We run clinics that treat patients by transcranial magnetic stimulation, and our own technicians keep the equipment going. We need a motorized treatment chair on wheels that holds the patient, the head and the stimulation coil still for a whole session. We will take 150 a year.

1. Carry patients up to 325 kg, sitting, lying flat and head down. The leg rest takes 85 kg at its end, and each armrest 75 kg.
2. The middle of the seat stands at 600 mm or lower for transfer, and rises at least 350 mm under power.
3. Under power, the backrest goes from flat to upright, the leg rest from flat to hanging, and the patient at least 15 degrees head down.
4. A patient who faints upright is flat within 30 s.
5. Lying flat, at least 1,400 mm of padding from shoulders to heels.
6. The head support adjusts at least 100 mm for stature, steadies heads 140 to 230 mm wide from both sides, and holds against a 150 N push.
7. Hold a 3 kg coil with a round handle of 28 to 34 mm, from either side of the head, and give it a parking place.
8. Armrests stay usable in every position and get out of the way for transfer from the side.
9. Our 25 x 10 mm rail accessories fit on seat and backrest.
10. Pass a 900 mm clear doorway with the coil holder off. Foot brake on both sides. No more than 190 kg.
11. Run from 230 V with 350 W rated power, to IEC 60601-1, with our cords for C14 inlets and 6 mm DIN 42801 earth leads. Accept a backup battery later.
12. Withstand disinfectant wiping many times a day. Drips must not reach live parts.
13. Nothing moves unless a key is held, and a stop is in reach of operator and patient.
14. Our technicians can replace any drive in the clinic with hand tools.

The designer's answer:

Positions are measured from the hip shaft, forward toward the feet.

**1. What 325 kg asks of each axis**
- Lift: 325 kg plus about 110 kg of moving chair is 4.3 kN.
- Backrest, flat: I put 45% of the patient, 1,435 N, at mid-back: 1,435 x 0.38 = 545 N m. The back's, headrest's and armrests' own weight adds about 150, and 735 N on each armrest, hung 0.177 m from the hip, adds 260. The 3 kg coil beside the head adds 25. That makes about 980 N m.
- Leg rest, flat: 835 N x 0.383 m plus its own weight is 335 N m.
- Tilt: 3,190 N at mid-seat (0.27 m), 835 N at the leg rest's end (0.875 m) and dead weight make about 1,730 N m.

**2. Low enough to sit on, with 350 mm of rise**
Below and above the column I need 232 mm for base, foot, head and cushion, so a column may be 368 mm closed. A two-stage column with 350 mm of travel would keep only 18 mm of overlap. A bending moment of 1,000 N m would then load its guides with 56 kN. I take a bought three-stage column, 320 closed, 400 stroke, 6 kN. Its 12 mm foot is bolted down from above, so that the column comes out without tipping the base.

It stands 215 ahead of the hip, almost under a seated patient. Lying flat is its worst case: 3,190 x 0.215 = 685 N m, plus 155 from the chair and about 160 head down. That is 1,000 N m against its 1,400.

**3. Tilt and backrest share one hip**
Seat and backrest turn about the same axis, and the backrest is driven from the seat, so tilting leaves the patient's posture alone. Two sleeves first pin the seat to the column head. The 20 mm shaft then slides through them and the backrest. Shims of 0 to 4 mm take up the width errors of the nested welded frames.

**4. Three actuators under the seat**

| Axis | Lever at worst load | Actuator | Gives | Needs |
|---|---|---|---|---|
| Tilt | 341 mm or more | 6 kN | 2,000 N m | 1,730 |
| Back | 88 mm | 12 kN | 1,056 N m | 980 |
| Leg | 72 mm | 6 kN | 430 N m | 335 |

With both armrests leant on, a 10 kN back actuator would be 100 N m short. The back crank is 96 mm long. At 85 mm its lever would be 77 mm, and the actuator would need 12.7 kN. Its 130 mm stroke at 4.4 mm/s takes 29.5 s.

**5. Armrests that keep their angle to the seat**
Arms fixed to the backrest would turn 90 degrees with it. Mine sit on a 30 mm cross shaft in the back frame, held at a fixed 3 degrees to the seat by a 60 mm crank and a link. The crank's angle keeps its lever above 41 mm at both ends of travel. Each 15 mm S355 arm rests on two hardened 10 mm dogs and folds up 100 degrees by hand.

**6. Holding head and coil**
- A flat blade slides 130 mm behind the cushion. Two hinges of 40 degrees each carry the neck cradle.
- 150 N at 0.2 m is 30 N m. Friction alone would need about 4.5 kN of clamping, some 110 N on a 65 mm lever at every adjustment. Toothed plates hold 60 N m in 6-degree steps.
- Side pads close from 256 to 126 mm apart.
- The coil hangs on a bought friction arm rated 6 kg. Its 25 mm rod slides 270 mm in a clamp that fits either back rail; a key stops it from turning.

**7. Rolling, and standing still**
Two 125 mm central-lock castors at the rear are joined by an 11 mm hexagon bar with a rocker pedal at each end. Two fixed 75 mm wheels stand in front, 40 wide on steel cores and rated 400 kg: a patient perched on the seat's front corner puts about 345 on one of them, and a 30 mm wheel on a nylon core carries 180. With 85 kg on the leg rest's end, the tipping moment about the front wheels is 835 x 0.408 = 341 N m. The chair's own weight resists with about 500 at the least, when the backrest is upright.

**8. Covers that follow 400 mm of lift**
Three tiers telescope round the column. The two lower ones come in halves and the upper one in four pieces, so they come off with the seat in place. A rolled apron and two side shields close the gap under the seat.

**9. Power, leads and stops**
- A medical supply gives 24 V, 350 W. The controller holds the motors to 12 A, or 288 W, so back (150 W) and leg rest (100 W) can run together.
- Three actuator leads and a signal lead hang in loops inside the covers. The column's lead stays in the base.
- A stop on either side of the cover and one on the handset each open two relays in series.
- Low down, a tilted backrest could meet the rear rail. Two proximity switches therefore block lowering and head-down tilt unless the lift is 110 mm up or the seat is under 3 degrees.

**Making, at 150 a year**
- Frames: laser-cut plate and sawn tube, welded and powder-coated; S355 for the backrest, seat pan and seat sides, S235 for base and head. Pivot bores are reamed in line after welding, through 18 mm access holes where side plates are in the way.
- Base covers, shrouds and shells: 3 mm ABS, vacuum formed, which asks for draft and rounded creases. Injection tools this large don't suit 150 sets. The lower tiers have straight walls, so they are sheet bent hot.
- Rear housing and rails: stainless 304, laser-cut, the hood also folded.
- Shafts and pins: turned 42CrMo4.
- Headrest: milled aluminium, with a rolled aluminium cradle and a stainless blade, cross bar and side pins.
- Cushions: plywood, foam and artificial leather, screwed on from below.
- Bought: column, actuators, castors, wheels, friction arm, toothed plates, supply, handset.

**Assembly**
1. Fit wheels, castors and the closed control box to the base.
2. Screw the foot under the column and bolt it to the base from above, plug the coded leads into the control box and fit the base cover, brake bar and rear housing; then bolt on the column's head with the tilt actuator.
3. Pin on the seat, with the back and leg actuators already in it, by the hip sleeves; pin the tilt actuator.
4. Hinge on the leg rest, then the backrest; shim both. Slide in the headrest and set its stop screw before the back shell goes on.
5. Plug the leads into the actuators.
6. Close the tiers from the inside out.
7. Fit rails, armrests and coil arm; home the drives and test.

**Check against the brief**
1. Loads: met by rating for lift, tilt and leg rest. For the back it isn't shown: with both armrests leant on, 980 N m over 88 mm is 11.1 kN of its actuator's 12. Its maker must show that its parts bear that load with IEC 60601-1's safety factor. The 76 N m to spare are gone once 51% of the patient lies on the backrest, and my 45% is a guess: that share has to be measured, and one above 51% needs a stronger actuator. Frames, shafts and arms have no strength sum yet; it must be worked out with the same factor. Flat, each castor carries about 142 kg of its 180, or 149 with its wheel turned forward, and head down up to 160, which castors for 150 would miss. A 325 kg patient perched near the seat's front edge puts about 195 kg on each front wheel, rated 400. One on its front corner, 0.25 m off the middle, puts about 345 on a single front wheel: 295 of the patient's and 50 of the chair's.
2. Seat height: met, 552 mm, rising 400.
3. Movements: met, 90 and 90 degrees, and 20 head down once the lift is 110 mm up; below that the interlock holds the tilt to 3.
4. Flat in time: 29.5 s at rated speed; to be tested under load.
5. Padding: met, 1,596 mm.
6. Head: adjustment met, 130 mm and 126 to 256 mm. The hinges hold; the slide's clamp and the side pads' thumb screws are to be tested.
7. Coil: met by rating; drift to be tested. The ring and the parking cup on the seat rail are both bored 35 mm, for handles of 28 to 34.
8. Armrests: met. The link keeps their 3 degrees to the seat at every recline, and folded up they stand behind the seat cushion.
9. Rails: met, 25 x 10 mm on both sides of seat and backrest.
10. Width met, 786 mm over the armrests and 795 with both castors turned outward, and brake met. Design mass is 166 kg; my tally by section reaches 177. To be weighed.
11. Power: 350 W is the supply's output, so mains draw is somewhat higher. At 90% efficiency 14 A for the motors would draw 373 W, a miss; the 12 A that the controller allows draw 320, to be measured. Sockets met: a C14 inlet and a 6 mm DIN 42801 stud. The battery has its socket, fuse and relay; without a pack the chair stays put in a power cut. IEC 60601-1 to be tested.
12. Disinfectant and drips: to be tested, ABS above all.
13. Held keys: fitted on the handset; to be tested with the controller's program. Stops: met for an operator, with a button on either side. Open for a seated patient: the cover's buttons lie about 215 mm below the seat's surface and the handset's 120, all below the armrests. Whether a hand gets there has to be worked out, or the stop proposed next must serve here too. Missed for a patient lying flat who doesn't hold the handset, which is out of reach on its rail. That patient needs a stop within reach, perhaps under the front end of an arm pad; its place, and a lead that follows the armrest as it folds and the back reclines, have to be worked out. At the lowest lift, gaps of 66 mm under the hanging leg rest, 26 mm under the upper cover and about 80 mm between the flat backrest and the rear rail have no safety edge: missed. They rely on the held key and the stops; all three need a safety edge that halts lift, tilt, backrest and leg rest on their way down. Its profile, overtravel and leads have to be worked out. The cover's won't fit in 26 mm, so the lift must also stop higher, for which the seat height leaves 48 mm and the rise 50.
14. Service: to be tested for the three actuators, as the back and leg ones are built in before the seat goes on the column and must come out past its head. Changing the column means taking off the seat, the column's head and, to reach its plug, the rear housing and the base cover; four screws then free its foot from above. Screwed on from below, it would mean tipping the base, a workshop job. Lifting the seat off in the clinic is to be tried.

Nothing here is costed.

**Next**
1. The model that follows still lacks the safety edges, the lift's higher stop and the stop for a patient lying flat, all under 13. Work them out first, along with the backrest's share of the patient and the strength sum under 1: release waits for them all.
2. Then try lifting the seat off in the clinic, under 14; release waits for that too.

design.py (build123d, millimetres) builds the pieces and their assembly, and ends with product, the parts list, where each made piece names the folder of its shop programs. Its other words: bodies: what moves as one, the first standing still; joins: how the copies of a body hold; joints: a tree, each at 0 in the pose drawn; stops: copies that meet at the end of a range; loops: pins that close a linkage; couples: gears, screws, belts and cables; followers: pushed along until they touch; cables: drawn only; order: each copy with the way it comes from, and how far; show: about six seconds of the product at work; carries: the load of its use; yearly: how many are made in a year; spec: the ratings, loads, sizes and flows of such a product; drives: what moves each axis; tools: tool points with their payload; unit: two parts of one bought reducer or screw. Part 1 of 5:

FILE: design.py
"""Mobile motorized chair for transcranial magnetic stimulation.

X points to the feet, Y across, Z up; x = 0 lies under the hip shaft. The base is drawn from the floor, the column head,
seat and backrest from the hip shaft, the leg rest from the knee shaft, and the armrests from their own shaft.
An outline is a list of corners, anticlockwise: (x, y) is sharp, (x, y, r) is rounded, Ear(x, y, r) runs round that centre.
"""

import functools
import math
from collections import namedtuple

from build123d import *


Ear = namedtuple("Ear", "x y r")
UP, DOWN = (0, 0, 1), (0, 0, -1)
FORE, AFT = (1, 0, 0), (-1, 0, 0)
LEFT, RIGHT = (0, 1, 0), (0, -1, 0)  # the patient's
SIDES = (-1, 1)  # right first

# ---- Axes and pose
HIP_LOWEST, LIFT_STROKE, LIFT = 477, 400, 265
TILT_RANGE, TILT = 20, 13
BACK_RANGE, BACK_RAISED = 90, 49  # from the plane of the seat
LEG_RANGE, LEG_DROPPED = 90, 45
KNEE = (492, -28)
ARM_PIVOT, ARM_RISE, ARM_FOLD = (-177, -61), 3, 100

# ---- Stock and standard sizes
THIN, PAN, SEAT_PAN, LUG, PLATE, RAIL_PLATE, BASE_PLATE = 1.5, 3, 5, 6, 8, 10, 12
SHELL, SKIN = 3, 1  # formed ABS; artificial leather
PITCH = {3: 0.5, 4: 0.7, 5: 0.8, 6: 1, 8: 1.25, 10: 1.5, 12: 1, 16: 1.5, 22: 1}
CORE = {3: 2.5, 4: 3.3, 5: 4.2, 6: 5, 8: 6.8, 10: 8.5}
CLEAR = {3: 3.4, 4: 4.5, 5: 5.5, 6: 6.6, 8: 9, 10: 11}
CAP_HEAD = {6: (10, 6, 5), 8: (13, 8, 6), 10: (16, 10, 8)}  # ISO 4762: across, high, key
BUTTON_HEAD = {3: (5.7, 1.65, 2), 4: (7.6, 2.2, 2.5), 5: (9.5, 2.75, 3), 6: (10.5, 3.3, 4), 8: (14, 4.4, 5), 10: (17.5, 5.5, 6)}  # ISO 7380
SUNK_HEAD = 2.24  # ISO 10642, times the thread
CLINCH_HOLE, FLOOR_NUT_HOLE, STANDOFF_HOLE = 5.4, 6.4, 4.2
RIVET_NUT = {4: (6, 9, 6), 6: (9, 11, 8)}  # hole, length as set in a wall of 3, length of its thread
RIVET_FLANGE = (9, 1)  # the flat head of an M4 one
LOCK_WASHER = {5: (10, 0.6), 6: (11, 0.7)}  # DIN 6798 A: across, thick
NUT = {5: (8, 4.7), 6: (10, 5.2), 12: (17, 4), 16: (22, 5), 22: (28, 6)}  # key, high: ISO 4032, and lock nuts from M12
RUNNING = 0.04  # comes off a shaft

# ---- Pivots
SHAFT_D, SHAFT_HALF, SHAFT_THREAD, BUSH_SEAT = 20, 174, 16, 23
HIP_SLEEVE, HIP_BUSH_SEAT, HIP_WASHER = (25, 24), 28, (30, 2.5)  # the sleeve in the seat's bush and in the head; ISO 7093
ARM_SHAFT_D, ARM_BUSH_SEAT, ARM_JOURNAL_D, ARM_JOURNAL_Y = 30, 34, 22, 300
BUSH_FLANGE, END_PLAY = 1.5, 0.5
SHIM_D = {20: 28, 25: 35, 30: 42}  # DIN 988: bore, outside
FRAME_SHIM, SHAFT_SHIM = 2, 1  # between two welded frames, and between one and a shaft's end; picked at fitting from none to twice this, for frames within 2 of their width
COLLAR_D, COLLAR_W = 32, 14  # DIN 705 A20
PIN_D, EYE_W, EYE_R = 10, 20, 13
CLEVIS = EYE_W / 2 + END_PLAY + LUG  # half the width over two lugs
PIN_HEAD, PIN_GROOVE, PIN_LENGTH = (16, 3), (8, 33.8, 1.1), 38  # groove for DIN 6799-8: across, from the head, wide
ACCESS_HOLE = 18  # in the side plates, in line with the lugs: for the reamer after welding, and for the pin

# ---- Base frame
DECK_Z, FRAME_HALF = 37, 265
BASE_OUTLINE = [(-130, -FRAME_HALF), (425, -FRAME_HALF), (425, -185, 10), (452, -170, 10), (452, 170, 10), (425, 185, 10), (425, FRAME_HALF), (-130, FRAME_HALF),
                (-130, 60, 12), (-300, 60, 12), (-300, -60, 12), (-130, -60, 12)]
BASE_WINDOWS = [((10, 130), (150, 130))]  # centre, size; one on each side
FRONT_WHEEL, FRONT_WHEEL_D, FRONT_WHEEL_W, WHEEL_SLEEVE = (467, 243), 75, 40, (14.94, 10.3)
FORK_PLAY = 0.3  # the sleeve slides into the welded and coated fork, and the axle screw draws the fork onto it
SIDE_RAIL = [(-138, 25, 8), (492, 25, 8), (492, 58, 10), (400, 80, 40), (-60, 84, 40), (-123, 112, 10), (-128, 146, 8), (-250, 218, 10), (-313, 218, 4), (-313, 157, 4), (-262, 157, 20), (-164, 101, 20)]
FORK_LUG = [(425, 25), (484, 25, 6), (484, 54, 10), (375, 54, 6), (375, DECK_Z), (425, DECK_Z)]
CASTOR, CASTOR_SEAT, CASTOR_D, CASTOR_TRAIL, CASTOR_SWIVEL = (-293, 297), 157, 125, 38, 110
STEM_D, STEM_H, STEM_SCREW_Z = 32, 56, 17  # central-lock castor stem
SOCKET, SOCKET_H = 44, 58
REAR_BEAM, REAR_BEAM_TOP = (40, 60, 3), 222.5
BRAKE_Z, BRAKE_HEX, BRAKE_HOLE, BRAKE_HALF, BRAKE_THROW = 194, 11, 18, 362, 33
PEDAL_Y, PEDAL_ARM, PEDAL_TIP_D = 323, 76, 40

# ---- Rear housing and rail
HOOD_HALF = 321
HOOD = [(-338, 157), (-333, 189), (-316, 224), (-249, 224), (-117, 150), (-99, 78)]
HOOD_LIP = (150, 255, 24)  # full depth to here, ends here, depth at its ends
HOOD_SLOTS, HOOD_SLOT = (-195, -65, 65, 195), (124, 3)
HOOD_SCREW_Y, HOOD_EARTH = 250, 26  # the earth screw lies this far down the lip
CHEEK_SLOT = 16  # behind the pedal
CHEEK = [(-338, 157, 2), (-259, 157, 6), (-160, 106, 6), (-135, 28, 3), (-85, 28, 3), (-85, 55, 6), (-117, 150), (-249, 224, 3), (-316, 224, 3), (-333, 189, 3)]
REAR_RAIL, REAR_POST, REAR_POST_Y = (630, 25, 8), (16, 26), 185

# ---- Base cover: the inside of its left half, as convex bodies that overlap
COVER_DECK, COVER_HEM, COVER_TOP, COVER_REAR, COVER_SEAM, COVER_CREASE = 75, 25, 145, -120, 0.5, 5
COVER_BODIES = [
    [(-135, -12, 72), (458, -12, 72), (458, 245, 72), (-135, 245, 72), (-139, -16, 15), (470, -16, 15), (470, 250, 15), (-139, 250, 15)],
    [(-132, 152, 68), (-132, 292, 140), (-132, 313, 52), (-136, 317, 15), (-136, 146, 15), (24, 286, 104), (24, 238, 68), (24, 311, 46), (28, 315, 15), (28, 232, 15)],
    [(-10, 236, 68), (-10, 285, 105), (-10, 310, 45), (-14, 314, 15), (-14, 230, 15), (245, 291, 103), (245, 319, 41), (245, 322, 15),
     (338, 236, 68), (338, 287, 102), (338, 313, 40), (338, 316, 15), (470, 236, 68), (470, 278, 94), (474, 300, 15), (474, 230, 15)],
    [(432, 196, 68), (452, 204, 96), (452, 272, 96), (432, 262, 68), (514, 216, 88), (514, 268, 88), (542, 208, 15), (542, 285, 15), (470, 302, 15), (426, 190, 15), (426, 280, 15)]]
COVER_SCREWS = [(-80, 20), (440, 20), (160, 227)]

# ---- Column and its covers
COLUMN_X, COLUMN_CLOSED, COLUMN_TUBES, COLUMN_TUBE_H = 215, 320, (160, 144, 128), 300
COLUMN_FOOT_SCREWS, COLUMN_HEAD_SCREWS = 120, 90
COLUMN_FOOT, DECK_SCREWS = (240, 160, 12), [(115, 60), (315, 60)]  # the deck screws go in from above, so that the column comes out upward
COLUMN_Z = DECK_Z + COLUMN_FOOT[2]
MIDDLE_TIER = [(-5, 197), (62, 216), (259, 216), (398, 197)]  # half its plan: rear corner, facet, front corner
TIER_STEP, TIER_SEAM, TIER_CORNER, SHROUD_DRAFT = 9.5, 0.1, 20, 1.2
MIDDLE_TIER_H, INNER_TIER_H, INNER_TIER_FOOT = 230, 224, COVER_DECK + 1
STRAP, STRAP_HOLES, TIER_HOLE, TIER_SCREW_EDGE = (220, 30), (200, 16), 5, 10
CATCH, CATCH_Y, GLIDE, GLIDE_Y = (60, 6, 10), 60, (220, 15, 6), 50
COLLAR_Z, COLLAR_DRAFT = (61, 161), 5
SHROUD_BOTTOM, SHROUD_TOP, SHROUD_RIM = -376, -22, 176
SHROUD_OUTLINE = [(-24, -26), (-43, -46), (-43, -282), (-24, -400), (420, -400), (420, -324), (438, -251), (438, -143), (411, -96), (407, 0), (20, 0), (20, -26)]  # inside, at the rim; its top is open ahead of the hip
SHROUD_FLAT, SHROUD_FLAT_Y = (72, 268, -79, -254), 249
SHROUD_FALLS, SHROUD_BREAK, SHROUD_HEEL = (0.3, 0.22, 0.45, 0.2), 0.05, 0.23  # how its facets fall away: rear, front, top and bottom; along three corners; along the lower rear one
PANEL_HALF, PANEL_LIP, PANEL_SCREW_Y = 196, 19, 187
REAR_PANEL_KINK, REAR_PANEL_TOP, REAR_TONGUE_HALF = -200, (-25, -156.5), 160  # its tongue leans in to the drum, and clears the back shell when the chair lies head down
REAR_PANEL_EARS, FRONT_PANEL_TOP, PANEL_SCREWS = -147, -24, {"rear": (-157, -270, -352), "front": (-40, -157, -238, -338)}
LIP_NOTCH, SIDE_NOTCH, LEG_NOTCH = (40, 4), (18, -62), (54, 40)  # for the tier's screw heads, the seat's sides and the leg actuator: width, then depth, floor, and length down the slope
HANGERS, HANGER_Z, HANGER_D, HANGER_SEAT, HANGER_SOCKET = (100, 200), -122, 12, 12.2, (28, 18, 13)

# ---- Column head
HEAD_HALF, HEAD_TOP, HEAD_X, HEAD_WALL_H = 150, -100, (130, 300), 75
HEAD_SIDE = [Ear(0, 0, 20), (-20, -70, 40), (40, -135, 60), (130, -200, 60), (305, -362, 10), (372, -362, 8), (372, -300, 20), (312, HEAD_TOP, 10), (112, HEAD_TOP + 4, 30), (22, -40, 20)]
HEAD_WINDOW = [(170, -165, 12), (315, -300, 12), (275, -165, 12)]
CROSS_TUBE = (40, 30, 3)
HEAD_TUBE = (345, -343)
CABLE_HOLES, GROMMET_HOLE = [(268, -112), (162, 112)], 20

# ---- Interlock and hand controls
SENSOR_D, SENSOR_L, SENSOR_GAP = 12, 45, 2
CLEAR_LIFT = 110  # from here up, the back shell stays 107 off the rear rail in every pose
LIFT_SENSOR_Y, LEVEL_SENSOR = -10, (284, -123)  # they see the column's outer tube, and the flag of a level seat
SENSOR_FLAG = (40, -44, -135)  # width, top, bottom
SENSOR_PLATE = (56, -155, -245)  # half its width, top, bottom
JUNCTION, JUNCTION_Z, JUNCTION_SCREWS, JUNCTION_PORTS, JUNCTION_PLUG, JUNCTION_TRUNK = (104, 30, 18), -190, 90, (-32, -16, 0, 16, 32), (14, 28), -32
STOP_BUTTON, STOP_HOLE, HANDSET_SOCKET = (240, -140), 22.3, (150, -108)  # a button in each shroud, the socket in the left one; IEC 60947-5-1 for the buttons
HANDSET, HANDSET_X, HANDSET_CLIP, HANDSET_KEYS = (60, 24, 170), 330, (30, 3, 18), (26, 22, 16)

# ---- Actuators
TILT_FOOT, SEAT_EYE, LEG_EYE, ACTUATOR_Y = (345, -310), (348, -40), (144, -42), 55
BACK_CRANK_R, BACK_CRANK_ANGLE = 96, -59
LEG_CRANK_R, LEG_CRANK_ANGLE = 82, -72
ARM_CRANK_R, ARM_CRANK_ANGLE, ARM_LINK_Y = 60, 245, -100
SHORT_ACTUATOR, LONG_ACTUATOR = 270, 301  # eye to eye, retracted; the end switches trip at the ends of each range, and each section has room for 2 more of the rod
ROD_D, GUIDE_D, MOTOR_D, MOTOR_AT, MOTOR_REACH = 26, 36, 50, (54, -16), 95

# ---- Seat
PAN_TOP = -10
SEAT_UNDER, SEAT_INNER = PAN_TOP - SEAT_PAN, 162
SEAT_SIDE = [Ear(-3, 0, 25), (-10, -64, 20), (330, -64, 60), Ear(*KNEE, 17.5), (474, SEAT_UNDER), (22, SEAT_UNDER, 10)]
SEAT_PAN_X, SEAT_PAN_HEEL, SEAT_PAN_HALF = (24, 474), [(24, 144, 6), (36, 156, 6), (36, 210, 12)], 262  # the heel is cut back round the hip eyes
SEAT_BEAM_X, SEAT_BEAM_SLOT = 370, (-70, 46, 80)
SEAT_BEAM = [(-SEAT_INNER, -54), (-105, -124, 15), (10, -124, 40), (SEAT_INNER, -54), (SEAT_INNER, SEAT_UNDER), (-SEAT_INNER, SEAT_UNDER)]
SEAT_RIB_X, SEAT_RIB_END, SEAT_RIB_H, SEAT_RIB_RELIEF = 28, 135, 22, -44  # the back actuator's rod rises to the relief
SHIELD = [(40, -17), (40, -50), (365, -163), (400, -17)]
SHIELD_R, SHIELD_SCREWS, SHIELD_SPACER = 400, [(70, -35), (170, -35), (250, -35)], 45  # it runs under 8 inside the shroud's top edge
SHIELD_FOLD = -14  # the fold that follows the shroud's facets lies square to this ray from the hip
APRON_HALF, APRON_END = 207, -27  # its angle about the hip
APRON_SIDE_SLOT, APRON_LEG_SLOT = (PLATE + 0.3, -8.3), (44, -19)  # width, and the angle at which it ends
APRON_RELIEF, APRON_CORNER = (48, -22), (48, -23)  # likewise from below, for the tilt actuator and the tiers
RAIL, SEAT_RAIL_X, SEAT_RAIL_Y, SEAT_RAIL_Z, SEAT_RAIL_SCREWS = (25, 10), (68, 475), 302, -31, (170, 407)  # 25 x 10 accessory rail
SEAT_TAB_Y, TAB_W, TAB_FLARE, TAB_BEND, SPACER_D = 276, 70, 32, 8, 16
SEAT_SCREWS = [(110, 200), (430, 200)]
GUARD_R, GUARD_ARC, GUARD_HALF = 150, (-138, -84), 114  # it runs 3 inside the back shell's drum
GUARD_TOP, GUARD_NOTCH_Z, GUARD_NOTCHES, GUARD_SCREWS = -18, -120, [(-GUARD_HALF, -80), (28, 82)], (-26, (-25, 10, 98))  # for the armrest link and the back crank

# ---- Backrest
BACK_UNDER, BACK_INNER = PAN_TOP - PAN, 126
BACK_SIDE = [Ear(0, 0, 22), (-27, BACK_UNDER, 24), (-680, BACK_UNDER), (-680, -24, 4), (-420, -48, 60), (-262, -62, 60), Ear(*ARM_PIVOT, 28), (-10, -72, 50)]
BACK_PAN_X, BACK_PAN_HALF = (-700, -46), 212
BACK_TUBES = (-65, -380)
BACK_RAIL_X, BACK_RAIL_Y, BACK_RAIL_Z, BACK_RAIL_SCREWS, SPARE_TAB = (-662, -488), 247, -30, (-640, -510), -353
YOKE_T, YOKE_HALVING, YOKE_FOOT, YOKE_NOTCH = 12, -26, 229.5, (16, 222)
YOKE_NOSE = (8, 16)  # stands the rail off, so that the lips of a clamp pass
YOKE_BELLY = [(45, -50, 60), (134, -42, 100), (222, YOKE_HALVING, 30)]
BACK_TAB_Y, BACK_SHELL_TAB_Y, BACK_SHELL_SCREWS = 243, 230, (-115, -440)
SHELL_LEAN, SHELL_TAB, SHELL_SCREW_DOWN, SHELL_CREASE = 20, (24, 17), 9, 4
BACK_SHELL_RIM, DRUM_NOTCH = -16.5, (112, 120)  # the notch passes the actuators: its edge, and half its width
DRUM_R, DRUM_HALF, DRUM_EDGE, DRUM_VALLEY = 153, 142, 25, 7
DRUM_RIM_X, DRUM_RIM = 20, -21  # from here forward the rim is lower, and clears the seat pan at the end switch
UPPER_BACK_SCREWS, LOWER_BACK_SCREWS = [(-670, 180), (-545, 180)], [(-430, 180), (-110, 180)]
SHAFT_NOTCH, BLADE_NOTCH, KNOB_HOLE = (44, 184), 56, 16

# ---- Leg rest
LEG_TOP, LEG_INNER, LEG_TUBE = 18, 136, 45
LEG_UNDER = LEG_TOP - PAN
LEG_SIDE = [Ear(0, 0, 17.5), (60, -21, 40), (312, -2, 4), (312, LEG_UNDER), (14, LEG_UNDER)]
LEG_PAN = [(24, 176), (275, 176), (360, 140)]
LEG_SHELL_TAB_Y, LEG_SHELL_SCREWS, LEG_SHELL_RIM, LEG_SHELL_REAR = 186, (72, 248), 14.5, 26
CRANK_NOTCH = (84, 46)
LEG_SCREWS = [(110, 100), (300, 100)]

# ---- Armrests
ARM_Y, ARM_T, ARM_TOP, HUB_R = 325, 15, 74, 31
ARM = [Ear(0, 0, HUB_R), (90, -7, 60), (182, 33, 120), (251, 49, 200), (428, 59, 8), (428, ARM_TOP, 2), (94, ARM_TOP, 15), (-HUB_R, 25, 2)]
ARM_WINDOW = [(42, 29, 3), (62, 9, 6), (131, 39, 60), (222, 59, 1.5), (106, 60, 12)]
ARM_PLATE = [(100, 309, 6), (426, 309, 6), (426, 365, 6), (140, 388, 20), (100, 388, 6)]  # as wide as the pad, so that nothing prises its screws
ARM_PAD_SCREWS, ARM_PAD_SCREW_Y, ARM_INSERT_L = (115, 245, 385), 349, 15
GREASE_HOLE_Z = 17  # in the heel; it leads to the upper dog's slot
GREASE_THREAD, GREASE_DUCT = 8, (3, 30)  # across and deep
DOG_R, DOG_D, DOG_SEAT, DOG_DEPTH, DOG_PROUD = 20, 10, 9.96, 21, 15  # pressed in, and shut in by the hub cap
SLEEVE_D, SLEEVE_Y, CROSS_PIN_D, CROSS_PIN_L, CROSS_PIN_AT = 56, 243, 10, 50, 30
HUB_CAP, ARM_SPACER = (60, 8), (36, 2.5)
SPANNER_HOLES = (3, 3, 44)  # across, deep, apart: for a face spanner
ARM_CRANK_HUB, ARM_TUBE_WALL, ARM_LINK = (50, 46), 3, 20
ARM_SHAFT_HALF = ARM_Y + ARM_T + END_PLAY

# ---- Headrest
BLADE_X, BLADE_W, BLADE_T, BLADE_TRAVEL = (-772, -430), 50, 8, (-5, 125)
BLADE_UNDER = BACK_UNDER - BLADE_T
GUIDE_X, GUIDE_W, GUIDE_H, GUIDE_SCREWS = (-690, -545), 78, 21, ((-675, -560), 32)
GUIDE_SCREW_ROOM = 12  # round each head, in the cushion's board
CHANNEL = (BLADE_W + 0.4, BLADE_T + 0.3)
KNOB_X, BLADE_STOP = -567, (-660, 14)
HEAD_JOINTS, HEAD_SWING, HINGE_HOLE = ((-800, -40), (-860, -10)), 20, 8.2
TONGUE_W, TONGUE_R, HEAD_LINK_R, HEAD_LINK_T, STOP_PIN_D, STOP_PIN_R = 20, 15, 16, 10, 4, 10.5
FRICTION_T, HEAD_LEVER, STOP_PIN_L = 1, 65, 24  # the lining on the right of a tongue
ROSETTE, ROSETTE_PIN, ROSETTE_SEAT = (32, 4.5), (4, 6), 3.96  # the two toothed plates on its left: across, and from the back to half the teeth's height
KNUCKLE = [Ear(*HEAD_JOINTS[0], TONGUE_R), (-734, -42, 6), (-734, BLADE_UNDER), (-778, BLADE_UNDER, 6)]
KNUCKLE_SCREWS = (-763, -744)
CROSS_BAR, BAR_D, BAR_HALF, FLAT_DEPTH = (-772, 60), 14, 165, 2
KEEL_Z = 76
HEAD_POST = [Ear(*HEAD_JOINTS[1], TONGUE_R), (-785, 44, 20), (-735, 50, 6), (-735, KEEL_Z, 2), (-799, KEEL_Z, 4), (-812, 48, 20)]
CRADLE_R, CRADLE_T, CRADLE_SCREWS, CRADLE_STUD = 94, 3, (-789, -747), (-718, 135)
CRADLE = [(-802, 70), (-786, 108), (-752, 147), (-716, 163), (-686, 148), (-681, 118), (-698, 70)]
NECK_PAD, NECK_PAD_T, NECK_PAD_PARTING = [(-808, 66), (-794, 110), (-760, 156), (-716, 176), (-679, 158), (-673, 118), (-693, 66)], 14, -716
SLIDER_Y, SLIDER_X, SLIDER, SLIDER_TRAVEL = 123, (-803, -757), (24, 26), (-45, 20)  # the pads close from 256 to 126 apart
SIDE_BAR_X, SIDE_BAR_W, SIDE_BAR_TRAVEL, SIDE_PIN_L, SIDE_PIN_STUD = -821, 32, 45, 94, (13, 16)
SIDE_PIN_LOCK = (4, 9)  # its cross pin: across, and how far from the shoulder
SIDE_BAR = [(-15, -18, 2), (15, -18, 2), (15, 228, 2), (-7, 228, 2), (-7, 183, 1), (7, 183, 6.5), (7, 17, 6.5), (-15, 17, 2)]  # outward, and up from its pin
SIDE_PAD_Z, SIDE_PAD_SCREWS, MARKING_HOLE = 100, (58, 140), (205, 8)
SIDE_BAR_SCREW = 12

# ---- Coil rod and arm
COIL_ROD, COIL_ROD_AT, COIL_ROD_X, COIL_ROD_BEND, COIL_ROD_END = (25, 4), (-280, -31), (-428, -750), (3, 150), 207
COIL_ROD_TRAVEL, ROD_KEY, KEYWAY, KEY_PLAY = (-135, 135), (6, 28), (6.1, 2), 0.2  # DIN 6885 A; the keyway's ends stop the rod
ROD_CLAMP_X, ROD_CLAMP_Y, ROD_CLAMP_Z = (-612, -568), -299, (-56, -11)  # 6 inside the armrest's sweep
ROD_CLAMP_SCREWS, ROD_CLAMP_GAP, ROD_CLAMP_LIP, RAIL_PLAY = (8, 36), 0.5, (5, 3.5), 0.2
PLUG_HEAD, PLUG_SHANK, PLUG_THREAD, PLUG_SCREW = 5, 22, 14, 16
BALL_D, BALL_REACH, COIL_LINK_L, ELBOW_D, ELBOW_W = 22, 33, 165, 50, 28
LOWER_LINK_WAY, UPPER_LINK_WAY, RING_WAY = (-58, 59), (13, 58), (0, -13)  # heading, rise
RING, RING_REACH = (54, 35, 22), 47  # takes coil handles of 28 to 34
REST_X, REST_POST, REST_BEND, REST_CUP = 440, (16, -80, 84, 38), (65, 24), (44, 64, 35, 54)
REST_Y, RAIL_CLAMP = SEAT_RAIL_Y + RAIL[1] + REST_POST[0] / 2, 38  # the post bears on the rail

# ---- Upholstery: half the plan, its corner radius, the edge radius, and rows of (x, height, half width of the hollow, its depth)
Cushion = namedtuple("Cushion", "plan corner edge rows board hem")
SEAT_CUSHION = Cushion([(26, 222), (110, 262), (330, 285), (468, 285), (514, 238), (514, 62), (484, 30)], 32, 16,
                       [(15, 40, 160, 8), (30, 64, 160, 12), (50, 83, 160, 16), (80, 95, 159, 20), (125, 102, 157, 22), (200, 107, 154, 24), (280, 110, 150, 25), (360, 111, 146, 26), (440, 111, 142, 26), (520, 109, 132, 24)], 12, 20)
LOWER_BACK_CUSHION = Cushion([(-491, 238), (-465, 265), (-215, 290), (-34, 226)], 32, 16,
                             [(-497, 88, 160, 20), (-430, 90, 158, 20), (-360, 91, 156, 20), (-290, 91, 154, 18), (-225, 91, 152, 9), (-165, 91, 150, 5), (-110, 89, 150, 5), (-75, 80, 150, 5), (-50, 62, 150, 5), (-28, 34, 150, 5)], 12, 20)
UPPER_BACK_CUSHION = Cushion([(-721, 244), (-545, 261), (-497, 242)], 28, 14,
                             [(-727, 89, 150, 20), (-650, 90, 153, 20), (-570, 90, 156, 20), (-490, 89, 160, 20)], 12, 20)
LEG_CUSHION = Cushion([(52, 30), (24, 62), (24, 236), (80, 260), (272, 240), (383, 186)], 32, 16,
                      [(18, 88, 130, 22), (100, 93, 124, 22), (200, 94, 117, 22), (300, 94, 110, 22), (390, 92, 104, 22)], 12, 20)
ARM_PAD = Cushion([(17, 305), (517, 305), (517, 362), (140, 393), (62, 393), (17, 338)], 18, 13,
                  [(10, 40), (35, 56), (70, 63), (140, 66), (260, 67), (380, 66), (460, 63), (525, 54)], 18, 12)
SIDE_PAD = Cushion([(-76, 17), (76, 17)], 12, 8, [(-80, 22), (80, 22)], 9, 7)
BOLSTER_SLOPE, BOLSTER_R = 72, 90
SEAT_BOARD_FRONT = 490  # under a lip of foam, 28 from the raised leg rest's board
INSERTS = {6: (10, 10, 8), 4: (8, 8, 6.5)}  # thread: outside, length, pilot hole

# ---- Control box
BOX_X, BOX_HALF, BOX_TOP, BOX_FLANGE = (-314.5, -142), 165, 140, 16
BOX_FLOOR_SCREWS, LID_SCREWS, LID_SKIRT = [(-255, 42), (-170, 42)], ((-260, -170), 174), 9
BOX_VENTS, BOX_VENT = (114, 122, 130), (50, 3)  # in the side walls, under the rim
MOTOR_LEADS, SIGNAL_LEAD, LEAD_Z = (-40, 0, 40, 80), -80, 58
CONNECTOR_HOLE, CONNECTOR = 16.3, (-10, 3, 11, 50)  # from the wall: the socket's back, flange and mouth, and the plug's end
SUPPLY, SUPPLY_AT, SUPPLY_SCREWS = (130, 86, 43), (-236, -115), (110, 66)
BOARD, BOARD_CORNER, BOARD_AT, BOARD_SCREWS, STANDOFF_H = (110, 210, 1.6), 3, (-250, 43), (50, (-100, -23, 23, 100)), 8
INLET, INLET_HOLE, INLET_SCREWS = (-112, 108), (48, 28), 62  # IEC 60320 C14
WINDOW, WINDOW_HOLE, WINDOW_LAP = (105, 63), (90, 32), 6  # in the rear wall, behind the antenna
BATTERY_SOCKET, PROTECTIVE_EARTH, EARTH_STUD, FRAME_EARTH = (100, 108), (-52, 108), (0, 108), (-84, 120)
FUSE_HOLDER, FUSE_HOLE, FUSE_HOLDER_L = (64, 108), 12.3, 48
RELAY, RELAY_AT, RELAY_BLADE = (28, 25), (10, 112), 11  # ISO 7588: across, high; its screw in the front wall
BOARD_SUPPLY_PLUG, BOARD_SIGNAL_PLUG, BOARD_MOTOR_PLUGS = (-278, -53), (-299, 35), -201.6
MOTOR_PLUG_PEGS, SUPPLY_PLUG_PEGS = 8.4, (21.46, -1.85)  # Molex Mini-Fit Jr and Sr
CABLE_D, SIGNAL_D, CLIP_Z, CLIPS = 7, 4, 318, [(215, -1), (195, 1), (266, 1), (164, -1)]


# ---- Places
def at(point, normal=UP, across=None):
    return Location(Plane(origin=point, z_dir=normal, x_dir=across))


def upright(y):
    """For a plate drawn in side view: its first face lies at y, its thickness runs toward -Y."""
    return at((0, y, 0), RIGHT, FORE)


def pair(outer, thickness, middle=0):
    """Two such plates, their outer faces this far from the middle."""
    return [upright(middle - outer + thickness), upright(middle + outer)]


def polar(radius, angle, centre=(0, 0)):
    return centre[0] + radius * math.cos(math.radians(angle)), centre[1] + radius * math.sin(math.radians(angle))


def on_axis(xz, y=0):
    return xz[0], y, xz[1]


def both_sides(points):
    return [(x, side * y) for x, y in points for side in SIDES]


def whole(half):
    """A plan from the corners of its left half, rear to front."""
    return [(x, -y, *r) for x, y, *r in half] + half[::-1]


def heading(turn, rise):
    return Vector(*polar(math.cos(math.radians(rise)), turn), math.sin(math.radians(rise)))


# ---- Sketches and features
def outline(corners):
    rings = [(Vector(c[0], c[1]), c.r if isinstance(c, Ear) else 0) for c in corners]
    lines = []
    for (a, ra), (b, rb) in zip(rings, rings[1:] + rings[:1]):
        out = (b - a).normalized().rotate(Axis.Z, -math.degrees(math.acos((ra - rb) / (b - a).length)))
        lines.append((a + out * ra, b + out * rb))
    with BuildSketch() as sketch:
        with BuildLine():
            for (start, end), (following, _) in zip(lines, lines[1:] + lines[:1]):
                Line(start, end)
                if (following - end).length > 1e-6:
                    TangentArc(end, following, tangent=end - start)
        make_face()
        for corner in corners:
            if len(corner) == 3 and not isinstance(corner, Ear):
                fillet(sketch.vertices().sort_by_distance((*corner[:2], 0))[0], corner[2])
    return sketch.sketch if sketch.face().normal_at().Z > 0 else Sketch([-sketch.face()])


def strip(points, thickness):
    """The section of a folded sheet that lies to the right of the points; inside radius = thickness."""
    points = [Vector(*p) for p in points]
    ways = [(b - a).normalized() for a, b in zip(points, points[1:])]
    normals = [Vector(w.Y, -w.X) for w in ways]
    first, second = [tuple(points[0])[:2]], [tuple(points[0] + normals[0] * thickness)[:2]]
    for k, point in enumerate(points[1:-1]):
        inward = ways[k].cross(ways[k + 1]).Z < 0
        mitre = (normals[k] + normals[k + 1]) * (thickness / (1 + normals[k].dot(normals[k + 1])))
        first.append((point.X, point.Y, thickness * (2 if inward else 1)))
        second.append((*tuple(point + mitre)[:2], thickness * (1 if inward else 2)))
    first.append(tuple(points[-1])[:2])
    second.append(tuple(points[-1] + normals[-1] * thickness)[:2])
    return outline(second + first[::-1])


def flange(thickness, width, angle, length, corner=0, radius=None):
    """A tab that leaves a sheet's top edge along X and folds down; inside radius = thickness, unless given."""
    with BuildPart() as tab:
        with BuildSketch(Plane.YZ):
            Rectangle(width, thickness, align=(Align.CENTER, Align.MAX))
        revolve(axis=Axis((0, 0, -thickness - (radius or thickness)), LEFT), revolution_arc=angle)
        way = Vector(FORE).rotate(Axis.Y, angle)
        extrude(tab.faces().filter_by(GeomType.PLANE).sort_by(lambda f: f.normal_at().dot(way))[-1], length)
        if corner:
            fillet(tab.faces().sort_by(lambda f: f.center().dot(way))[-1].edges().sort_by(SortBy.LENGTH)[:2], corner)
    return tab.part


def half_section(points):
    """What is revolved about Z: (radius, height) from the axis or the bore, round and back."""
    with BuildSketch(Plane.XZ) as sketch:
        Polygon(*points, align=None)
    return sketch.sketch


def arc_slot(radius, start, end, width):
    with BuildSketch() as sketch:
        with BuildLine(mode=Mode.PRIVATE):
            path = CenterArc((0, 0), radius, start, end - start)
        SlotArc(path, width)
    return sketch.sketch


def drill(d, depth):
    Cylinder(d / 2, depth, align=(Align.CENTER, Align.CENTER, Align.MAX), mode=Mode.SUBTRACT)


def tap_blind(d, thread):
    drill(d, thread)
    drill(CORE[d], thread + 2 * PITCH[d] + 1)


def countersink(d, depth):
    drill(CLEAR[d], depth)
    Cone(CLEAR[d] / 2, SUNK_HEAD * d / 2, (SUNK_HEAD * d - CLEAR[d]) / 2, align=(Align.CENTER, Align.CENTER, Align.MAX), mode=Mode.SUBTRACT)


def through(d, *points):
    with Locations(*points):
        Hole(d / 2)


def block(xs, ys, zs, mode=Mode.ADD):
    with Locations((min(xs), min(ys), min(zs))):
        Box(abs(xs[1] - xs[0]), abs(ys[1] - ys[0]), abs(zs[1] - zs[0]), align=Align.MIN, mode=mode)


def peg(d, height):
    Cylinder(d / 2, height, align=(Align.CENTER, Align.CENTER, Align.MIN))


def key_socket(z, key, depth):
    with BuildSketch(Plane.XY.offset(z)) as sketch:
        RegularPolygon(key / 2, 6, major_radius=False)
    extrude(sketch.sketch, -depth, mode=Mode.SUBTRACT)


def hull(points, grown=0, crease=0, rim=DOWN):
    """A faceted body, grown by a wall; its creases take that radius, but for those toward the rim."""
    with BuildPart() as body:
        ConvexPolyhedron(points)
        if crease:
            for face in body.faces().sort_by(Axis((0, 0, 0), rim))[:-1]:
                split(bisect_by=Plane(face).offset(-crease), keep=Keep.BOTTOM)
        if grown + crease:
            offset(amount=grown + crease)
    return body.part


# ---- Standard parts
@functools.cache
def make_cap_screw(d, length):
    across, high, key = CAP_HEAD[d]
    with BuildPart() as screw:
        revolve(half_section([(0, -length), (d / 2 - 0.6, -length), (d / 2, 0.6 - length), (d / 2, 0), (across / 2, 0), (across / 2, 0.9 * high), (across / 2 - 0.1 * high, high), (0, high)]))
        key_socket(high, key, 0.55 * high)
    return screw.part


@functools.cache
def make_button_screw(d, length):
    across, high, key = BUTTON_HEAD[d]
    with BuildPart() as screw:
        with BuildSketch(Plane.XZ):
            with BuildLine():
                Polyline((0.2 * across, high), (0, high), (0, -length), (0.4 * d, -length), (d / 2, 0.1 * d - length), (d / 2, 0), (across / 2, 0), (across / 2, 0.15 * high))
                RadiusArc((0.2 * across, high), (across / 2, 0.15 * high), 0.55 * across)
            make_face()
        revolve()
        key_socket(high, key, 0.6 * high)
    return screw.part


@functools.cache
def make_sunk_screw(d, length):
    with BuildPart() as screw:
        revolve(half_section([(0, -length), (0.4 * d, -length), (d / 2, 0.1 * d - length), (d / 2, (1 - SUNK_HEAD) * d / 2), (SUNK_HEAD * d / 2, 0), (0, 0)]))
        key_socket(0, BUTTON_HEAD[d][2], 0.44 * d)
    return screw.part


@functools.cache
def make_set_screw(d, length):
    with BuildPart() as screw:
        revolve(half_section([(0, -length), (d / 2 - 0.6, -length), (d / 2, 0.6 - length), (d / 2, 0), (0, 0)]))
        key_socket(0, d / 2, min(0.39 * length, d))
    return screw.part


@functools.cache
def hexagon(d, key, high):
    with BuildPart() as nut:
        with BuildSketch():
            RegularPolygon(key / 2, 6, major_radius=False)
            Circle(d / 2, mode=Mode.SUBTRACT)
        extrude(amount=high)
    return nut.part


def make_nut(d):
    return hexagon(d, *NUT[d])


@functools.cache
def make_dowel(d, length):
    with BuildPart() as dowel:
        peg(d, length)
        chamfer(dowel.edges().filter_by(GeomType.CIRCLE), d / 10)
    return dowel.part


@functools.cache
def make_spring_pin(d, length):
    """ISO 8752; as fitted, its slot is nearly shut."""
    with BuildPart() as pin:
        add(make_dowel(d, length))
        Hole(0.3 * d)
        block((0, d), (-0.2, 0.2), (0, length), Mode.SUBTRACT)
    return pin.part


@functools.cache
def make_rivet_nut(d):
    """Flush in the face z = 0; without the bulge that it forms behind the wall"""
    hole, length, threaded = RIVET_NUT[d]
    with BuildPart() as nut:
        revolve(half_section([(d / 2, -length), (hole / 2, -length), (hole / 2, 0), (d / 2 + 0.3, 0), (d / 2 + 0.3, threaded - length), (d / 2, threaded - length)]))
    return nut.part


@functools.cache
def make_flanged_rivet_nut():
    with BuildPart() as nut:
        add(make_rivet_nut(4))
        peg(*RIVET_FLANGE)
        with Locations((0, 0, RIVET_FLANGE[1])):
            drill(4.6, RIVET_FLANGE[1])
    return nut.part


@functools.cache
def make_shim(bore, thick):
    with BuildPart() as shim:
        peg(SHIM_D[bore], thick)
        Hole(bore / 2 + 0.05)
    return shim.part


@functools.cache
def make_lock_washer(d):
    """Its teeth bite through the paint."""
    across, thick = LOCK_WASHER[d]
    with BuildPart() as washer:
        with BuildSketch():
            Circle(across / 2)
            Circle(d / 2 + 0.2, mode=Mode.SUBTRACT)
            with PolarLocations(across / 2, 12):
                Rectangle(2, 0.6, mode=Mode.SUBTRACT)
        extrude(amount=thick)
    return washer.part


@functools.cache
def make_lock_nut():
    """ISO 7040 M8."""
    with BuildPart() as nut:
        add(hexagon(8, 13, 6.8))
        revolve(half_section([(4, 6.8), (6.1, 6.8), (5.2, 9.2), (4, 9.2)]))
    return nut.part


@functools.cache
def make_e_clip():
    with BuildPart() as clip:
        with BuildSketch():
            Circle(8)
            Circle(PIN_GROOVE[0] / 2, mode=Mode.SUBTRACT)
            Polygon((0, -3.2), (9, -3.2), (9, 3.2), (0, 3.2), align=None, mode=Mode.SUBTRACT)
        extrude(amount=1)
    return clip.part


@functools.cache
def make_clinch_nut():
    with BuildPart() as nut:
        revolve(half_section([(2, -0.9), (CLINCH_HOLE / 2, -0.9), (CLINCH_HOLE / 2, 0), (3.95, 0), (3.95, 2), (2, 2)]))
    return nut.part


@functools.cache
def make_standoff():
    with BuildPart() as standoff:
        peg(STANDOFF_HOLE, STANDOFF_H)
        Hole(1.5)
    return standoff.part


@functools.cache
def make_hexagon_spacer(d, key, high):
    with BuildPart() as spacer:
        with BuildSketch():
            RegularPolygon(key / 2, 6, major_radius=False)
        extrude(amount=high)
        with Locations((0, 0, -8)):
            peg(d, 8)
        with Locations((0, 0, high)):
            drill(d, 12)
    return spacer.part


@functools.cache
def make_insert(d, length=None):
    outside, usual, _ = INSERTS[d]
    with BuildPart() as insert:
        peg(outside, length or usual)
        Hole(d / 2)
    return insert.part


@functools.cache
def make_bush(bore, seat):
    """PTFE-lined flanged bush; the flange stands on z = 0."""
    with BuildPart() as bush:
        revolve(half_section([(bore / 2, 0.5 - PLATE), (bore / 2 + 0.5, -PLATE), (seat / 2 - 0.3, -PLATE), (seat / 2, 0.8 - PLATE), (seat / 2, 0), (bore / 2 + 5, 0), (bore / 2 + 5, BUSH_FLANGE),
                              (bore / 2 + 0.8, BUSH_FLANGE), (bore / 2, BUSH_FLANGE - 0.8)]))
    return bush.part


def make_hip_washer():
    with BuildPart() as washer:
        peg(*HIP_WASHER)
        Hole(10.5 / 2)
    return washer.part


@functools.cache
def make_collar():
    with BuildPart() as collar:
        Cylinder(COLLAR_D / 2, COLLAR_W)
        Hole(SHAFT_D / 2)
        chamfer(collar.edges().filter_by(GeomType.CIRCLE), 0.5)
        with Locations(at((COLLAR_D / 2, 0, 0), FORE)):
            drill(6, COLLAR_D / 2)
    return collar.part


@functools.cache
def make_thumb_screw():
    """DIN 464 M6 x 16."""
    with BuildPart() as screw:
        revolve(half_section([(0, -16), (2.6, -16), (3, -15.6), (3, 0), (6, 0), (6, 10), (11.5, 10), (12, 10.5), (12, 14.5), (11.5, 15), (0, 15)]))
    return screw.part


@functools.cache
def make_clamp_lever(d, length, reach):
    """Adjustable clamp lever: its hub bears on z = 0, its handle points along X."""
    with BuildPart() as lever:
        revolve(half_section([(0, -length), (d / 2, -length), (d / 2, 0), (0.85 * d, 0), (0.85 * d, 4), (1.1 * d, 5), (1.2 * d, 2.6 * d + 4), (0.8 * d, 3 * d + 4), (0, 3 * d + 4)]))
        with BuildSketch(Plane.YZ.offset(0.4 * d)):
            with Locations((0, 2.1 * d + 4)):
                Ellipse(0.9 * d, 0.7 * d)
        with BuildSketch(Plane.YZ.offset(reach)):
            with Locations((0, 2.1 * d + 4 + 0.5 * reach)):
                Ellipse(0.8 * d, 0.5 * d)
        loft()
    return lever.part


def star_grip(d, high):
    with BuildPart() as grip:
        with BuildSketch() as sketch:
            Circle(d / 2)
            with PolarLocations(0.62 * d, 6):
                Circle(0.2 * d, mode=Mode.SUBTRACT)
            fillet(sketch.vertices(), 0.06 * d)
        extrude(amount=high)
        with Locations((0, 0, high - 0.8 * d)):
            Sphere(0.8 * d, mode=Mode.INTERSECT)
    return grip.part


def make_blade_knob():
    """Star knob with an M10 stud; its tip is the origin."""
    with BuildPart() as knob:
        revolve(half_section([(0, 0), (4, 0), (5, 1), (5, 60), (12, 60), (14, 84), (0, 84)]))
        with Locations((0, 0, 83)):
            add(star_grip(60, 22))
    return knob.part


def make_tommy_screw():
    """DIN 6306 M10 with a sliding bar; its tip is the origin."""
    with BuildPart() as screw:
        revolve(half_section([(0, 0), (4, 0), (5, 1), (5, 15), (9, 15), (9, 31), (8, 32), (0, 32)]))
        with Locations(at((-14, 0, 24), FORE)):
            peg(8, 84)
        with Locations((-16, 0, 24), (72, 0, 24)):
            Sphere(8, rotation=(0, 90, 0))
    return screw.part


@functools.cache
def make_cradle_stud():
    with BuildPart() as stud:
        revolve(half_section([(0, -4), (2.4, -4), (2.53, -3), (2.53, 0), (4.5, 0), (4, 1.2), (2, 2), (0, 2)]))
    return stud.part


# ---- Base frame
def column_screws(pitch):
    return [(COLUMN_X + i * pitch / 2, j * pitch / 2) for i in SIDES for j in SIDES]


def make_base_plate():
    with BuildPart() as plate:
        extrude(outline(BASE_OUTLINE), -BASE_PLATE)
        with BuildSketch():
            for centre, size in BASE_WINDOWS:
                with Locations(*both_sides([centre])):
                    RectangleRounded(*size, 25)
        extrude(amount=-BASE_PLATE, mode=Mode.SUBTRACT)
        through(10, *both_sides(DECK_SCREWS))
        through(5, *both_sides(COVER_SCREWS), FRAME_EARTH)
        through(CLEAR[5], *both_sides(BOX_FLOOR_SCREWS))
    return plate.part


def make_side_rail():
    with BuildPart() as rail:
        extrude(outline(SIDE_RAIL), RAIL_PLATE)
        through(BRAKE_HOLE, (CASTOR[0], BRAKE_Z))
        through(CLEAR[10], (FRONT_WHEEL[0], FRONT_WHEEL_D / 2))
    return rail.part


def make_fork_lug():
    with BuildPart() as lug:
        extrude(outline(FORK_LUG), RAIL_PLATE)
        through(10, (FRONT_WHEEL[0], FRONT_WHEEL_D / 2))
    return lug.part


def box_tube(size, half_length):
    """Along Y, with a vent hole for the welding."""
    wide, high, wall = size
    with BuildPart() as tube:
        with BuildSketch(Plane.XZ):
            RectangleRounded(wide, high, 2 * wall)
            RectangleRounded(wide - 2 * wall, high - 2 * wall, wall, mode=Mode.SUBTRACT)
        extrude(amount=half_length, both=True)
        with Locations(at((0, 0, -high / 2), DOWN)):
            drill(4, wall + 1)
    return tube.part


def make_rear_beam():
    _, high, wall = REAR_BEAM
    with BuildPart() as beam:
        add(box_tube(REAR_BEAM, FRAME_HALF))
        with Locations(*[(0, side * y, high / 2) for y in (REAR_POST_Y, HOOD_SCREW_Y) for side in SIDES]):
            drill(RIVET_NUT[6][0], wall + 1)
    return beam.part


def make_castor_socket():
    """Takes a 32 castor stem; the brake bar and the stem's screw come in along Y."""
    with BuildPart() as socket:
        with BuildSketch():
            RectangleRounded(SOCKET, SOCKET, 2)
        extrude(amount=SOCKET_H)
        Hole(STEM_D / 2)
        with Locations(at((0, SOCKET / 2, BRAKE_Z - CASTOR_SEAT), LEFT)):
            drill(BRAKE_HOLE, SOCKET)
        with Locations(at((0, SOCKET / 2, STEM_SCREW_Z), LEFT)):
            drill(8.5, SOCKET / 2)
    return socket.part


# ---- Wheels and brake; a castor's origin is the middle of its seat
def make_castor_stem():
    """Tapped from both sides, so that both stems face the same way and their cams lock together."""
    cam_z = BRAKE_Z - CASTOR_SEAT
    with BuildPart() as stem:
        revolve(half_section([(0, -26), (15, -26), (15, -20), (10, -20), (10, -6), (24, -6), (24, 0), (STEM_D / 2 - 0.05, 0), (STEM_D / 2 - 0.05, STEM_H - 1), (STEM_D / 2 - 1, STEM_H), (0, STEM_H)]))
        with Locations(at((0, STEM_D / 2, cam_z), LEFT)):
            drill(16, STEM_D)
        with BuildSketch(Plane.XZ):
            with Locations((0, cam_z)):
                Circle(10)
                add(arc_slot(11, 90 - BRAKE_THROW, 90 + BRAKE_THROW, 5))
        extrude(amount=9.1, both=True, mode=Mode.SUBTRACT)
        with Locations(at((0, STEM_D / 2, STEM_SCREW_Z), LEFT)):
            drill(8, STEM_D)
    return stem.part


def make_castor_cam():
    with BuildPart() as cam:
        with BuildSketch(Plane.XZ):
            Circle(9.95)
            with Locations((0, 11)):
                Circle(2.45)
            RegularPolygon(BRAKE_HEX / 2 + 0.05, 6, major_radius=False, mode=Mode.SUBTRACT)
        extrude(amount=9, both=True)
    return cam.part


def make_castor_fork():
    """The wheel trails along +X."""
    axle = CASTOR_D / 2 - CASTOR_SEAT
    with BuildPart() as fork:
        with Locations((0, 0, -76)):
            peg(62, 69.9)
        fillet(fork.edges().group_by(Axis.Z)[-1], 6)
        extrude(upright(0) * outline([(-14, -72, 10), Ear(CASTOR_TRAIL, axle, 20), (62, -40, 20), (24, -14, 6), (-14, -14)]), 25, both=True)
        with BuildSketch(Plane.XZ):
            with Locations((CASTOR_TRAIL, axle)):
                Circle(CASTOR_D / 2 + 3)
        extrude(amount=17.2, both=True, mode=Mode.SUBTRACT)
        with Locations(at((CASTOR_TRAIL, -20, axle), LEFT)):
            peg(11.94, 40)
        revolve(half_section([(0, -26.1), (15.05, -26.1), (15.05, -19.9), (10.05, -19.9), (10.05, 0), (0, 0)]), mode=Mode.SUBTRACT)
    return fork.part


def wheel_rim(d, width, bore):
    with BuildPart() as wheel:
        revolve(half_section([(bore / 2, -width / 2), (d / 4, -width / 2), (d / 4 + 3, 2 - width / 2), (d / 2, 2 - width / 2), (d / 2, width / 2 - 2), (d / 4 + 3, width / 2 - 2), (d / 4, width / 2), (bore / 2, width / 2)]))
    return wheel.part


def tyre(d, width, rim):
    with BuildPart() as tread:
        Cylinder(d / 2, width)
        fillet(tread.edges().filter_by(GeomType.CIRCLE), min(0.25 * width, 8.25))
        Hole(rim / 2)
    return tread.part


def make_castor_wheel():
    return wheel_rim(CASTOR_D - 24, 34, 12)


def make_castor_tyre():
    return tyre(CASTOR_D, 33, CASTOR_D - 24)


def make_front_wheel():
    return wheel_rim(FRONT_WHEEL_D - 20, FRONT_WHEEL_W + 3, 15)


def make_front_tyre():
    return tyre(FRONT_WHEEL_D, FRONT_WHEEL_W, FRONT_WHEEL_D - 20)


FORK_HALF = FRAME_HALF - FRONT_WHEEL[1]
WHEEL_SLEEVE_L = 2 * FORK_HALF - FORK_PLAY


def make_wheel_sleeve():
    with BuildPart() as sleeve:
        with Locations((0, 0, -FORK_HALF)):
            add(spacer(WHEEL_SLEEVE[0], WHEEL_SLEEVE_L, WHEEL_SLEEVE[1]))
    return sleeve.part


def make_brake_bar():
    with BuildPart() as bar:
        with BuildSketch(Plane.XZ):
            RegularPolygon(BRAKE_HEX / 2, 6, major_radius=False, rotation=30)
        extrude(amount=BRAKE_HALF, both=True)
    return bar.part


def make_pedal():
    """Rocker pedal on the bar's axis Y; its hub starts at y = 0."""
    with BuildPart() as pedal:
        with Locations(at((0, 0, 0), LEFT)):
            peg(24, 20)
        with Locations(at((0, 18, 0), LEFT)):
            peg(32, 34)
        fillet(pedal.edges().filter_by(GeomType.CIRCLE).group_by(Axis.Y)[-1], 5)
        with BuildSketch(Plane.XY.offset(-7)):
            with Locations((0, 35)):
                Rectangle(2 * PEDAL_ARM, 20)
                with GridLocations(2 * PEDAL_ARM, 0, 2, 1):
                    Circle(PEDAL_TIP_D / 2)
        extrude(amount=13)
        with BuildSketch(Plane.XZ):
            RegularPolygon(BRAKE_HEX / 2 + 0.05, 6, major_radius=False)
        extrude(amount=PEDAL_Y - BRAKE_HALF - 1, mode=Mode.SUBTRACT)
        with Locations(at((0, 10, -12), DOWN)):
            drill(6, 12)
    return pedal.part


def make_pedal_tip():
    with BuildPart() as tip:
        peg(PEDAL_TIP_D - 4, 4)
        fillet(tip.edges().group_by(Axis.Z)[-1], 3)
    return tip.part


# ---- Rear housing
def hood_face(k):
    """On the outside of the hood's face from corner k: X runs down it, Z out of it."""
    start, end = Vector(on_axis(HOOD[k])), Vector(on_axis(HOOD[k + 1]))
    return Plane(origin=start, x_dir=end - start, z_dir=(end - start).cross(Vector(LEFT)))

def hood_earth():
    return hood_face(4).location * Pos(HOOD_EARTH, 0)


def make_hood():
    slope, lip = hood_face(3), hood_face(4)
    slope_length, lip_length = math.dist(*HOOD[3:5]), math.dist(*HOOD[4:6])
    set_back = 2 * THIN * math.tan(math.radians(slope.x_dir.get_angle(lip.x_dir)) / 2)
    full, end, depth = HOOD_LIP
    with BuildPart() as hood:
        extrude(upright(0) * strip(HOOD, THIN), HOOD_HALF, both=True)
        for side in SIDES:
            with BuildSketch(slope):
                with Locations((slope_length - set_back + 50, side * (end + 50))):
                    Rectangle(100, 100)
            extrude(amount=80, both=True, mode=Mode.SUBTRACT)
            with BuildSketch(lip):
                Polygon(*[(lip_length, side * full), (lip_length, side * end), (depth, side * end)][::side], align=None)
            extrude(amount=3, both=True, mode=Mode.SUBTRACT)
        with BuildSketch(slope):
            with Locations(*[(slope_length / 2, y) for y in HOOD_SLOTS]):
                SlotOverall(*HOOD_SLOT)
        extrude(amount=3, both=True, mode=Mode.SUBTRACT)
        through(CLEAR[6], *[(CASTOR[0], side * y) for y in (REAR_POST_Y, HOOD_SCREW_Y) for side in SIDES])
        with Locations(hood_earth()):
            drill(CLEAR[5], THIN)
    return hood.part


def make_cheek():
    """Slotted, so that the hood lifts off over the brake bar and the castor's screw."""
    with BuildPart() as cheek:
        extrude(outline(CHEEK), THIN)
        with BuildSketch():
            with Locations((CASTOR[0], CASTOR_SEAT)):
                SlotCenterToCenter(2 * (BRAKE_Z - CASTOR_SEAT), CHEEK_SLOT, rotation=90)
        extrude(amount=THIN, mode=Mode.SUBTRACT)
    return cheek.part


def make_rear_rail():
    length, wide, thick = REAR_RAIL
    with BuildPart() as rail:
        with BuildSketch():
            RectangleRounded(length, wide, 5)
        extrude(amount=-thick)
        with GridLocations(2 * REAR_POST_Y, 0, 2, 1):
            countersink(6, thick)
    return rail.part


def spacer_profile(d, length, bore):
    return [(bore / 2, 0), (d / 2 - 0.5, 0), (d / 2, 0.5), (d / 2, length - 0.5), (d / 2 - 0.5, length), (bore / 2, length)]


def spacer(d, length, bore):
    with BuildPart() as part:
        revolve(half_section(spacer_profile(d, length, bore)))
    return part.part


def make_rear_post():
    return spacer(*REAR_POST, CLEAR[6])


# ---- Base cover and telescoping covers
def tier_plan(inset):
    """A tier in plan, this far inside the middle tier's skin."""
    with BuildSketch() as plan:
        add(outline([(*corner, TIER_CORNER) for corner in whole(MIDDLE_TIER)]))
        if inset:
            offset(amount=-inset)
    return plan.sketch


def collar_points():
    """The upstand of the base cover that the inner tier stands round."""
    (rear, corner), (first, half), (last, _), (front, _) = MIDDLE_TIER
    inset = TIER_STEP + 2 * SHELL
    return [(x + sx * gap, y - gap if y > 0 else y + gap, z) for z, gap in zip(COLLAR_Z, (inset, inset + COLLAR_DRAFT))
            for x, y, sx in ((rear, -40, 1), (rear, corner - 8, 1), (rear + 12, corner + 1, 1), (first, half - 1, 0), (last, half - 1, 0), (front - 12, corner, -1), (front, corner - 8, -1), (front, -40, -1))]


TIER_ENDS = ((MIDDLE_TIER[0][0], 1), (MIDDLE_TIER[3][0], -1))  # x, and the way in
COLLAR_SLOPE = COLLAR_DRAFT / (COLLAR_Z[1] - COLLAR_Z[0])


def collar_nuts(sides=SIDES):
    """On the outside of the upstand, pointing out."""
    z = INNER_TIER_FOOT + TIER_SCREW_EDGE
    inset = TIER_STEP + 2 * SHELL + (z - COLLAR_Z[0]) * COLLAR_SLOPE - SHELL * math.hypot(1, COLLAR_SLOPE)
    return [at((x + inside * inset, side * STRAP_HOLES[0] / 2, z), (-inside, 0, COLLAR_SLOPE), LEFT) for x, inside in TIER_ENDS for side in sides]


def tier_screws(inset, y, zs, sides=SIDES):
    """On the outside of a tier's two end faces, pointing out."""
    return [at((x + inside * inset, side * y, z), (-inside, 0, 0), LEFT) for x, inside in TIER_ENDS for z in zs for side in sides]


@functools.cache
def base_cover_body(grown):
    with BuildPart() as body:
        for points in [*COVER_BODIES, collar_points()]:
            add(hull(points, grown, COVER_CREASE))
    return body.part


@functools.cache
def make_left_base_cover():
    with BuildPart() as cover:
        add(base_cover_body(SHELL))
        add(base_cover_body(0), mode=Mode.SUBTRACT)
        block((COVER_REAR, 600), (COVER_SEAM, 400), (COVER_HEM, COVER_TOP), Mode.INTERSECT)
        through(CLEAR[5], *COVER_SCREWS)
        with Locations(*collar_nuts([1])):
            drill(RIVET_NUT[4][0], SHELL + 1)
    return cover.part


def mirrored(shape):
    with BuildPart() as other:
        add(mirror(shape, Plane.XZ, mode=Mode.PRIVATE))
    return other.part


def make_right_base_cover():
    return mirrored(make_left_base_cover())


def tier_half(inset, height, screw_y, screw_z):
    with BuildPart() as half:
        with BuildSketch():
            add(tier_plan(inset))
            add(tier_plan(inset + SHELL), mode=Mode.SUBTRACT)
        extrude(amount=height / 2, both=True)
        split(bisect_by=Plane.XZ.offset(-TIER_SEAM), keep=Keep.BOTTOM)
        with Locations(*tier_screws(inset, screw_y, (-screw_z, screw_z), [1])):
            drill(TIER_HOLE, SHELL)
    return half.part


def make_middle_tier():
    return tier_half(0, MIDDLE_TIER_H, STRAP_HOLES[1] / 2, STRAP_HOLES[0] / 2)


def make_inner_tier():
    return tier_half(TIER_STEP, INNER_TIER_H, STRAP_HOLES[0] / 2, INNER_TIER_H / 2 - TIER_SCREW_EDGE)


def make_strap():
    """Joins the halves of a tier: across the inner one's top, and along the middle one's seam."""
    with BuildPart() as strap:
        with BuildSketch():
            RectangleRounded(*STRAP, 4)
        extrude(amount=PAN)
        with GridLocations(*STRAP_HOLES, 2, 2):
            Hole(2)
    return strap.part


def make_glide():
    """Guides the middle tier on the inner one, and gives 3 where a tier is out of shape."""
    with BuildPart() as glide:
        Box(*GLIDE, align=(Align.CENTER, Align.CENTER, Align.MIN))
    return glide.part


def make_catch():
    with BuildPart() as catch:
        with BuildSketch():
            RectangleRounded(CATCH[0], CATCH[2], 1)
        extrude(amount=CATCH[1])
    return catch.part


def shroud_facets():
    """The planes round the shroud's flat."""
    (rear, front, top, bottom), (aft, fore, up, down) = SHROUD_FLAT, SHROUD_FALLS
    facets = [(rear, top, 0, 0), (rear, top, -aft, 0), (front, top, fore, 0), (rear, top, 0, up), (rear, bottom, 0, -down),
              (rear, top, -SHROUD_BREAK, up), (front, top, SHROUD_BREAK, up), (front, bottom, SHROUD_BREAK, -down), (rear, bottom, -SHROUD_HEEL, -down)]
    return [Plane(origin=(x, SHROUD_FLAT_Y, z), z_dir=(dx, 1, dz)) for x, z, dx, dz in facets]


@functools.cache
def shroud_body(grown):
    """The left side of the upper column cover."""
    with BuildPart() as body:
        for rise in (-10, 90):
            with BuildSketch(Plane.XZ.offset(-SHROUD_RIM - rise)):
                Polygon(*SHROUD_OUTLINE, align=None)
                offset(amount=-SHELL_CREASE - rise * math.tan(math.radians(SHROUD_DRAFT)), kind=Kind.INTERSECTION)
        loft(ruled=True)
        for facet in shroud_facets():
            split(bisect_by=facet.offset(-SHELL_CREASE), keep=Keep.BOTTOM)
        offset(amount=grown + SHELL_CREASE)
    return body.part


def shroud_screw(end, z, side=1):
    """On the inside of the shroud's flange at that height, pointing out."""
    corners = SHROUD_OUTLINE[:4] if end == "rear" else SHROUD_OUTLINE[4:]
    a, b = next((Vector(on_axis(a)), Vector(on_axis(b))) for a, b in zip(corners, corners[1:]) if min(a[1], b[1]) < z < max(a[1], b[1]))
    return Location(Plane(origin=a + (b - a) * ((z - a.Z) / (b.Z - a.Z)) + Vector(0, side * PANEL_SCREW_Y, 0), z_dir=Vector(LEFT).cross(b - a), x_dir=LEFT))


def shroud_screws(end, sides=SIDES):
    return [shroud_screw(end, z, side) for z in PANEL_SCREWS[end] for side in sides]


def shroud_flat(xz, side=1):
    return at(on_axis(xz, side * (SHROUD_FLAT_Y + SHELL)), (0, side, 0), FORE)
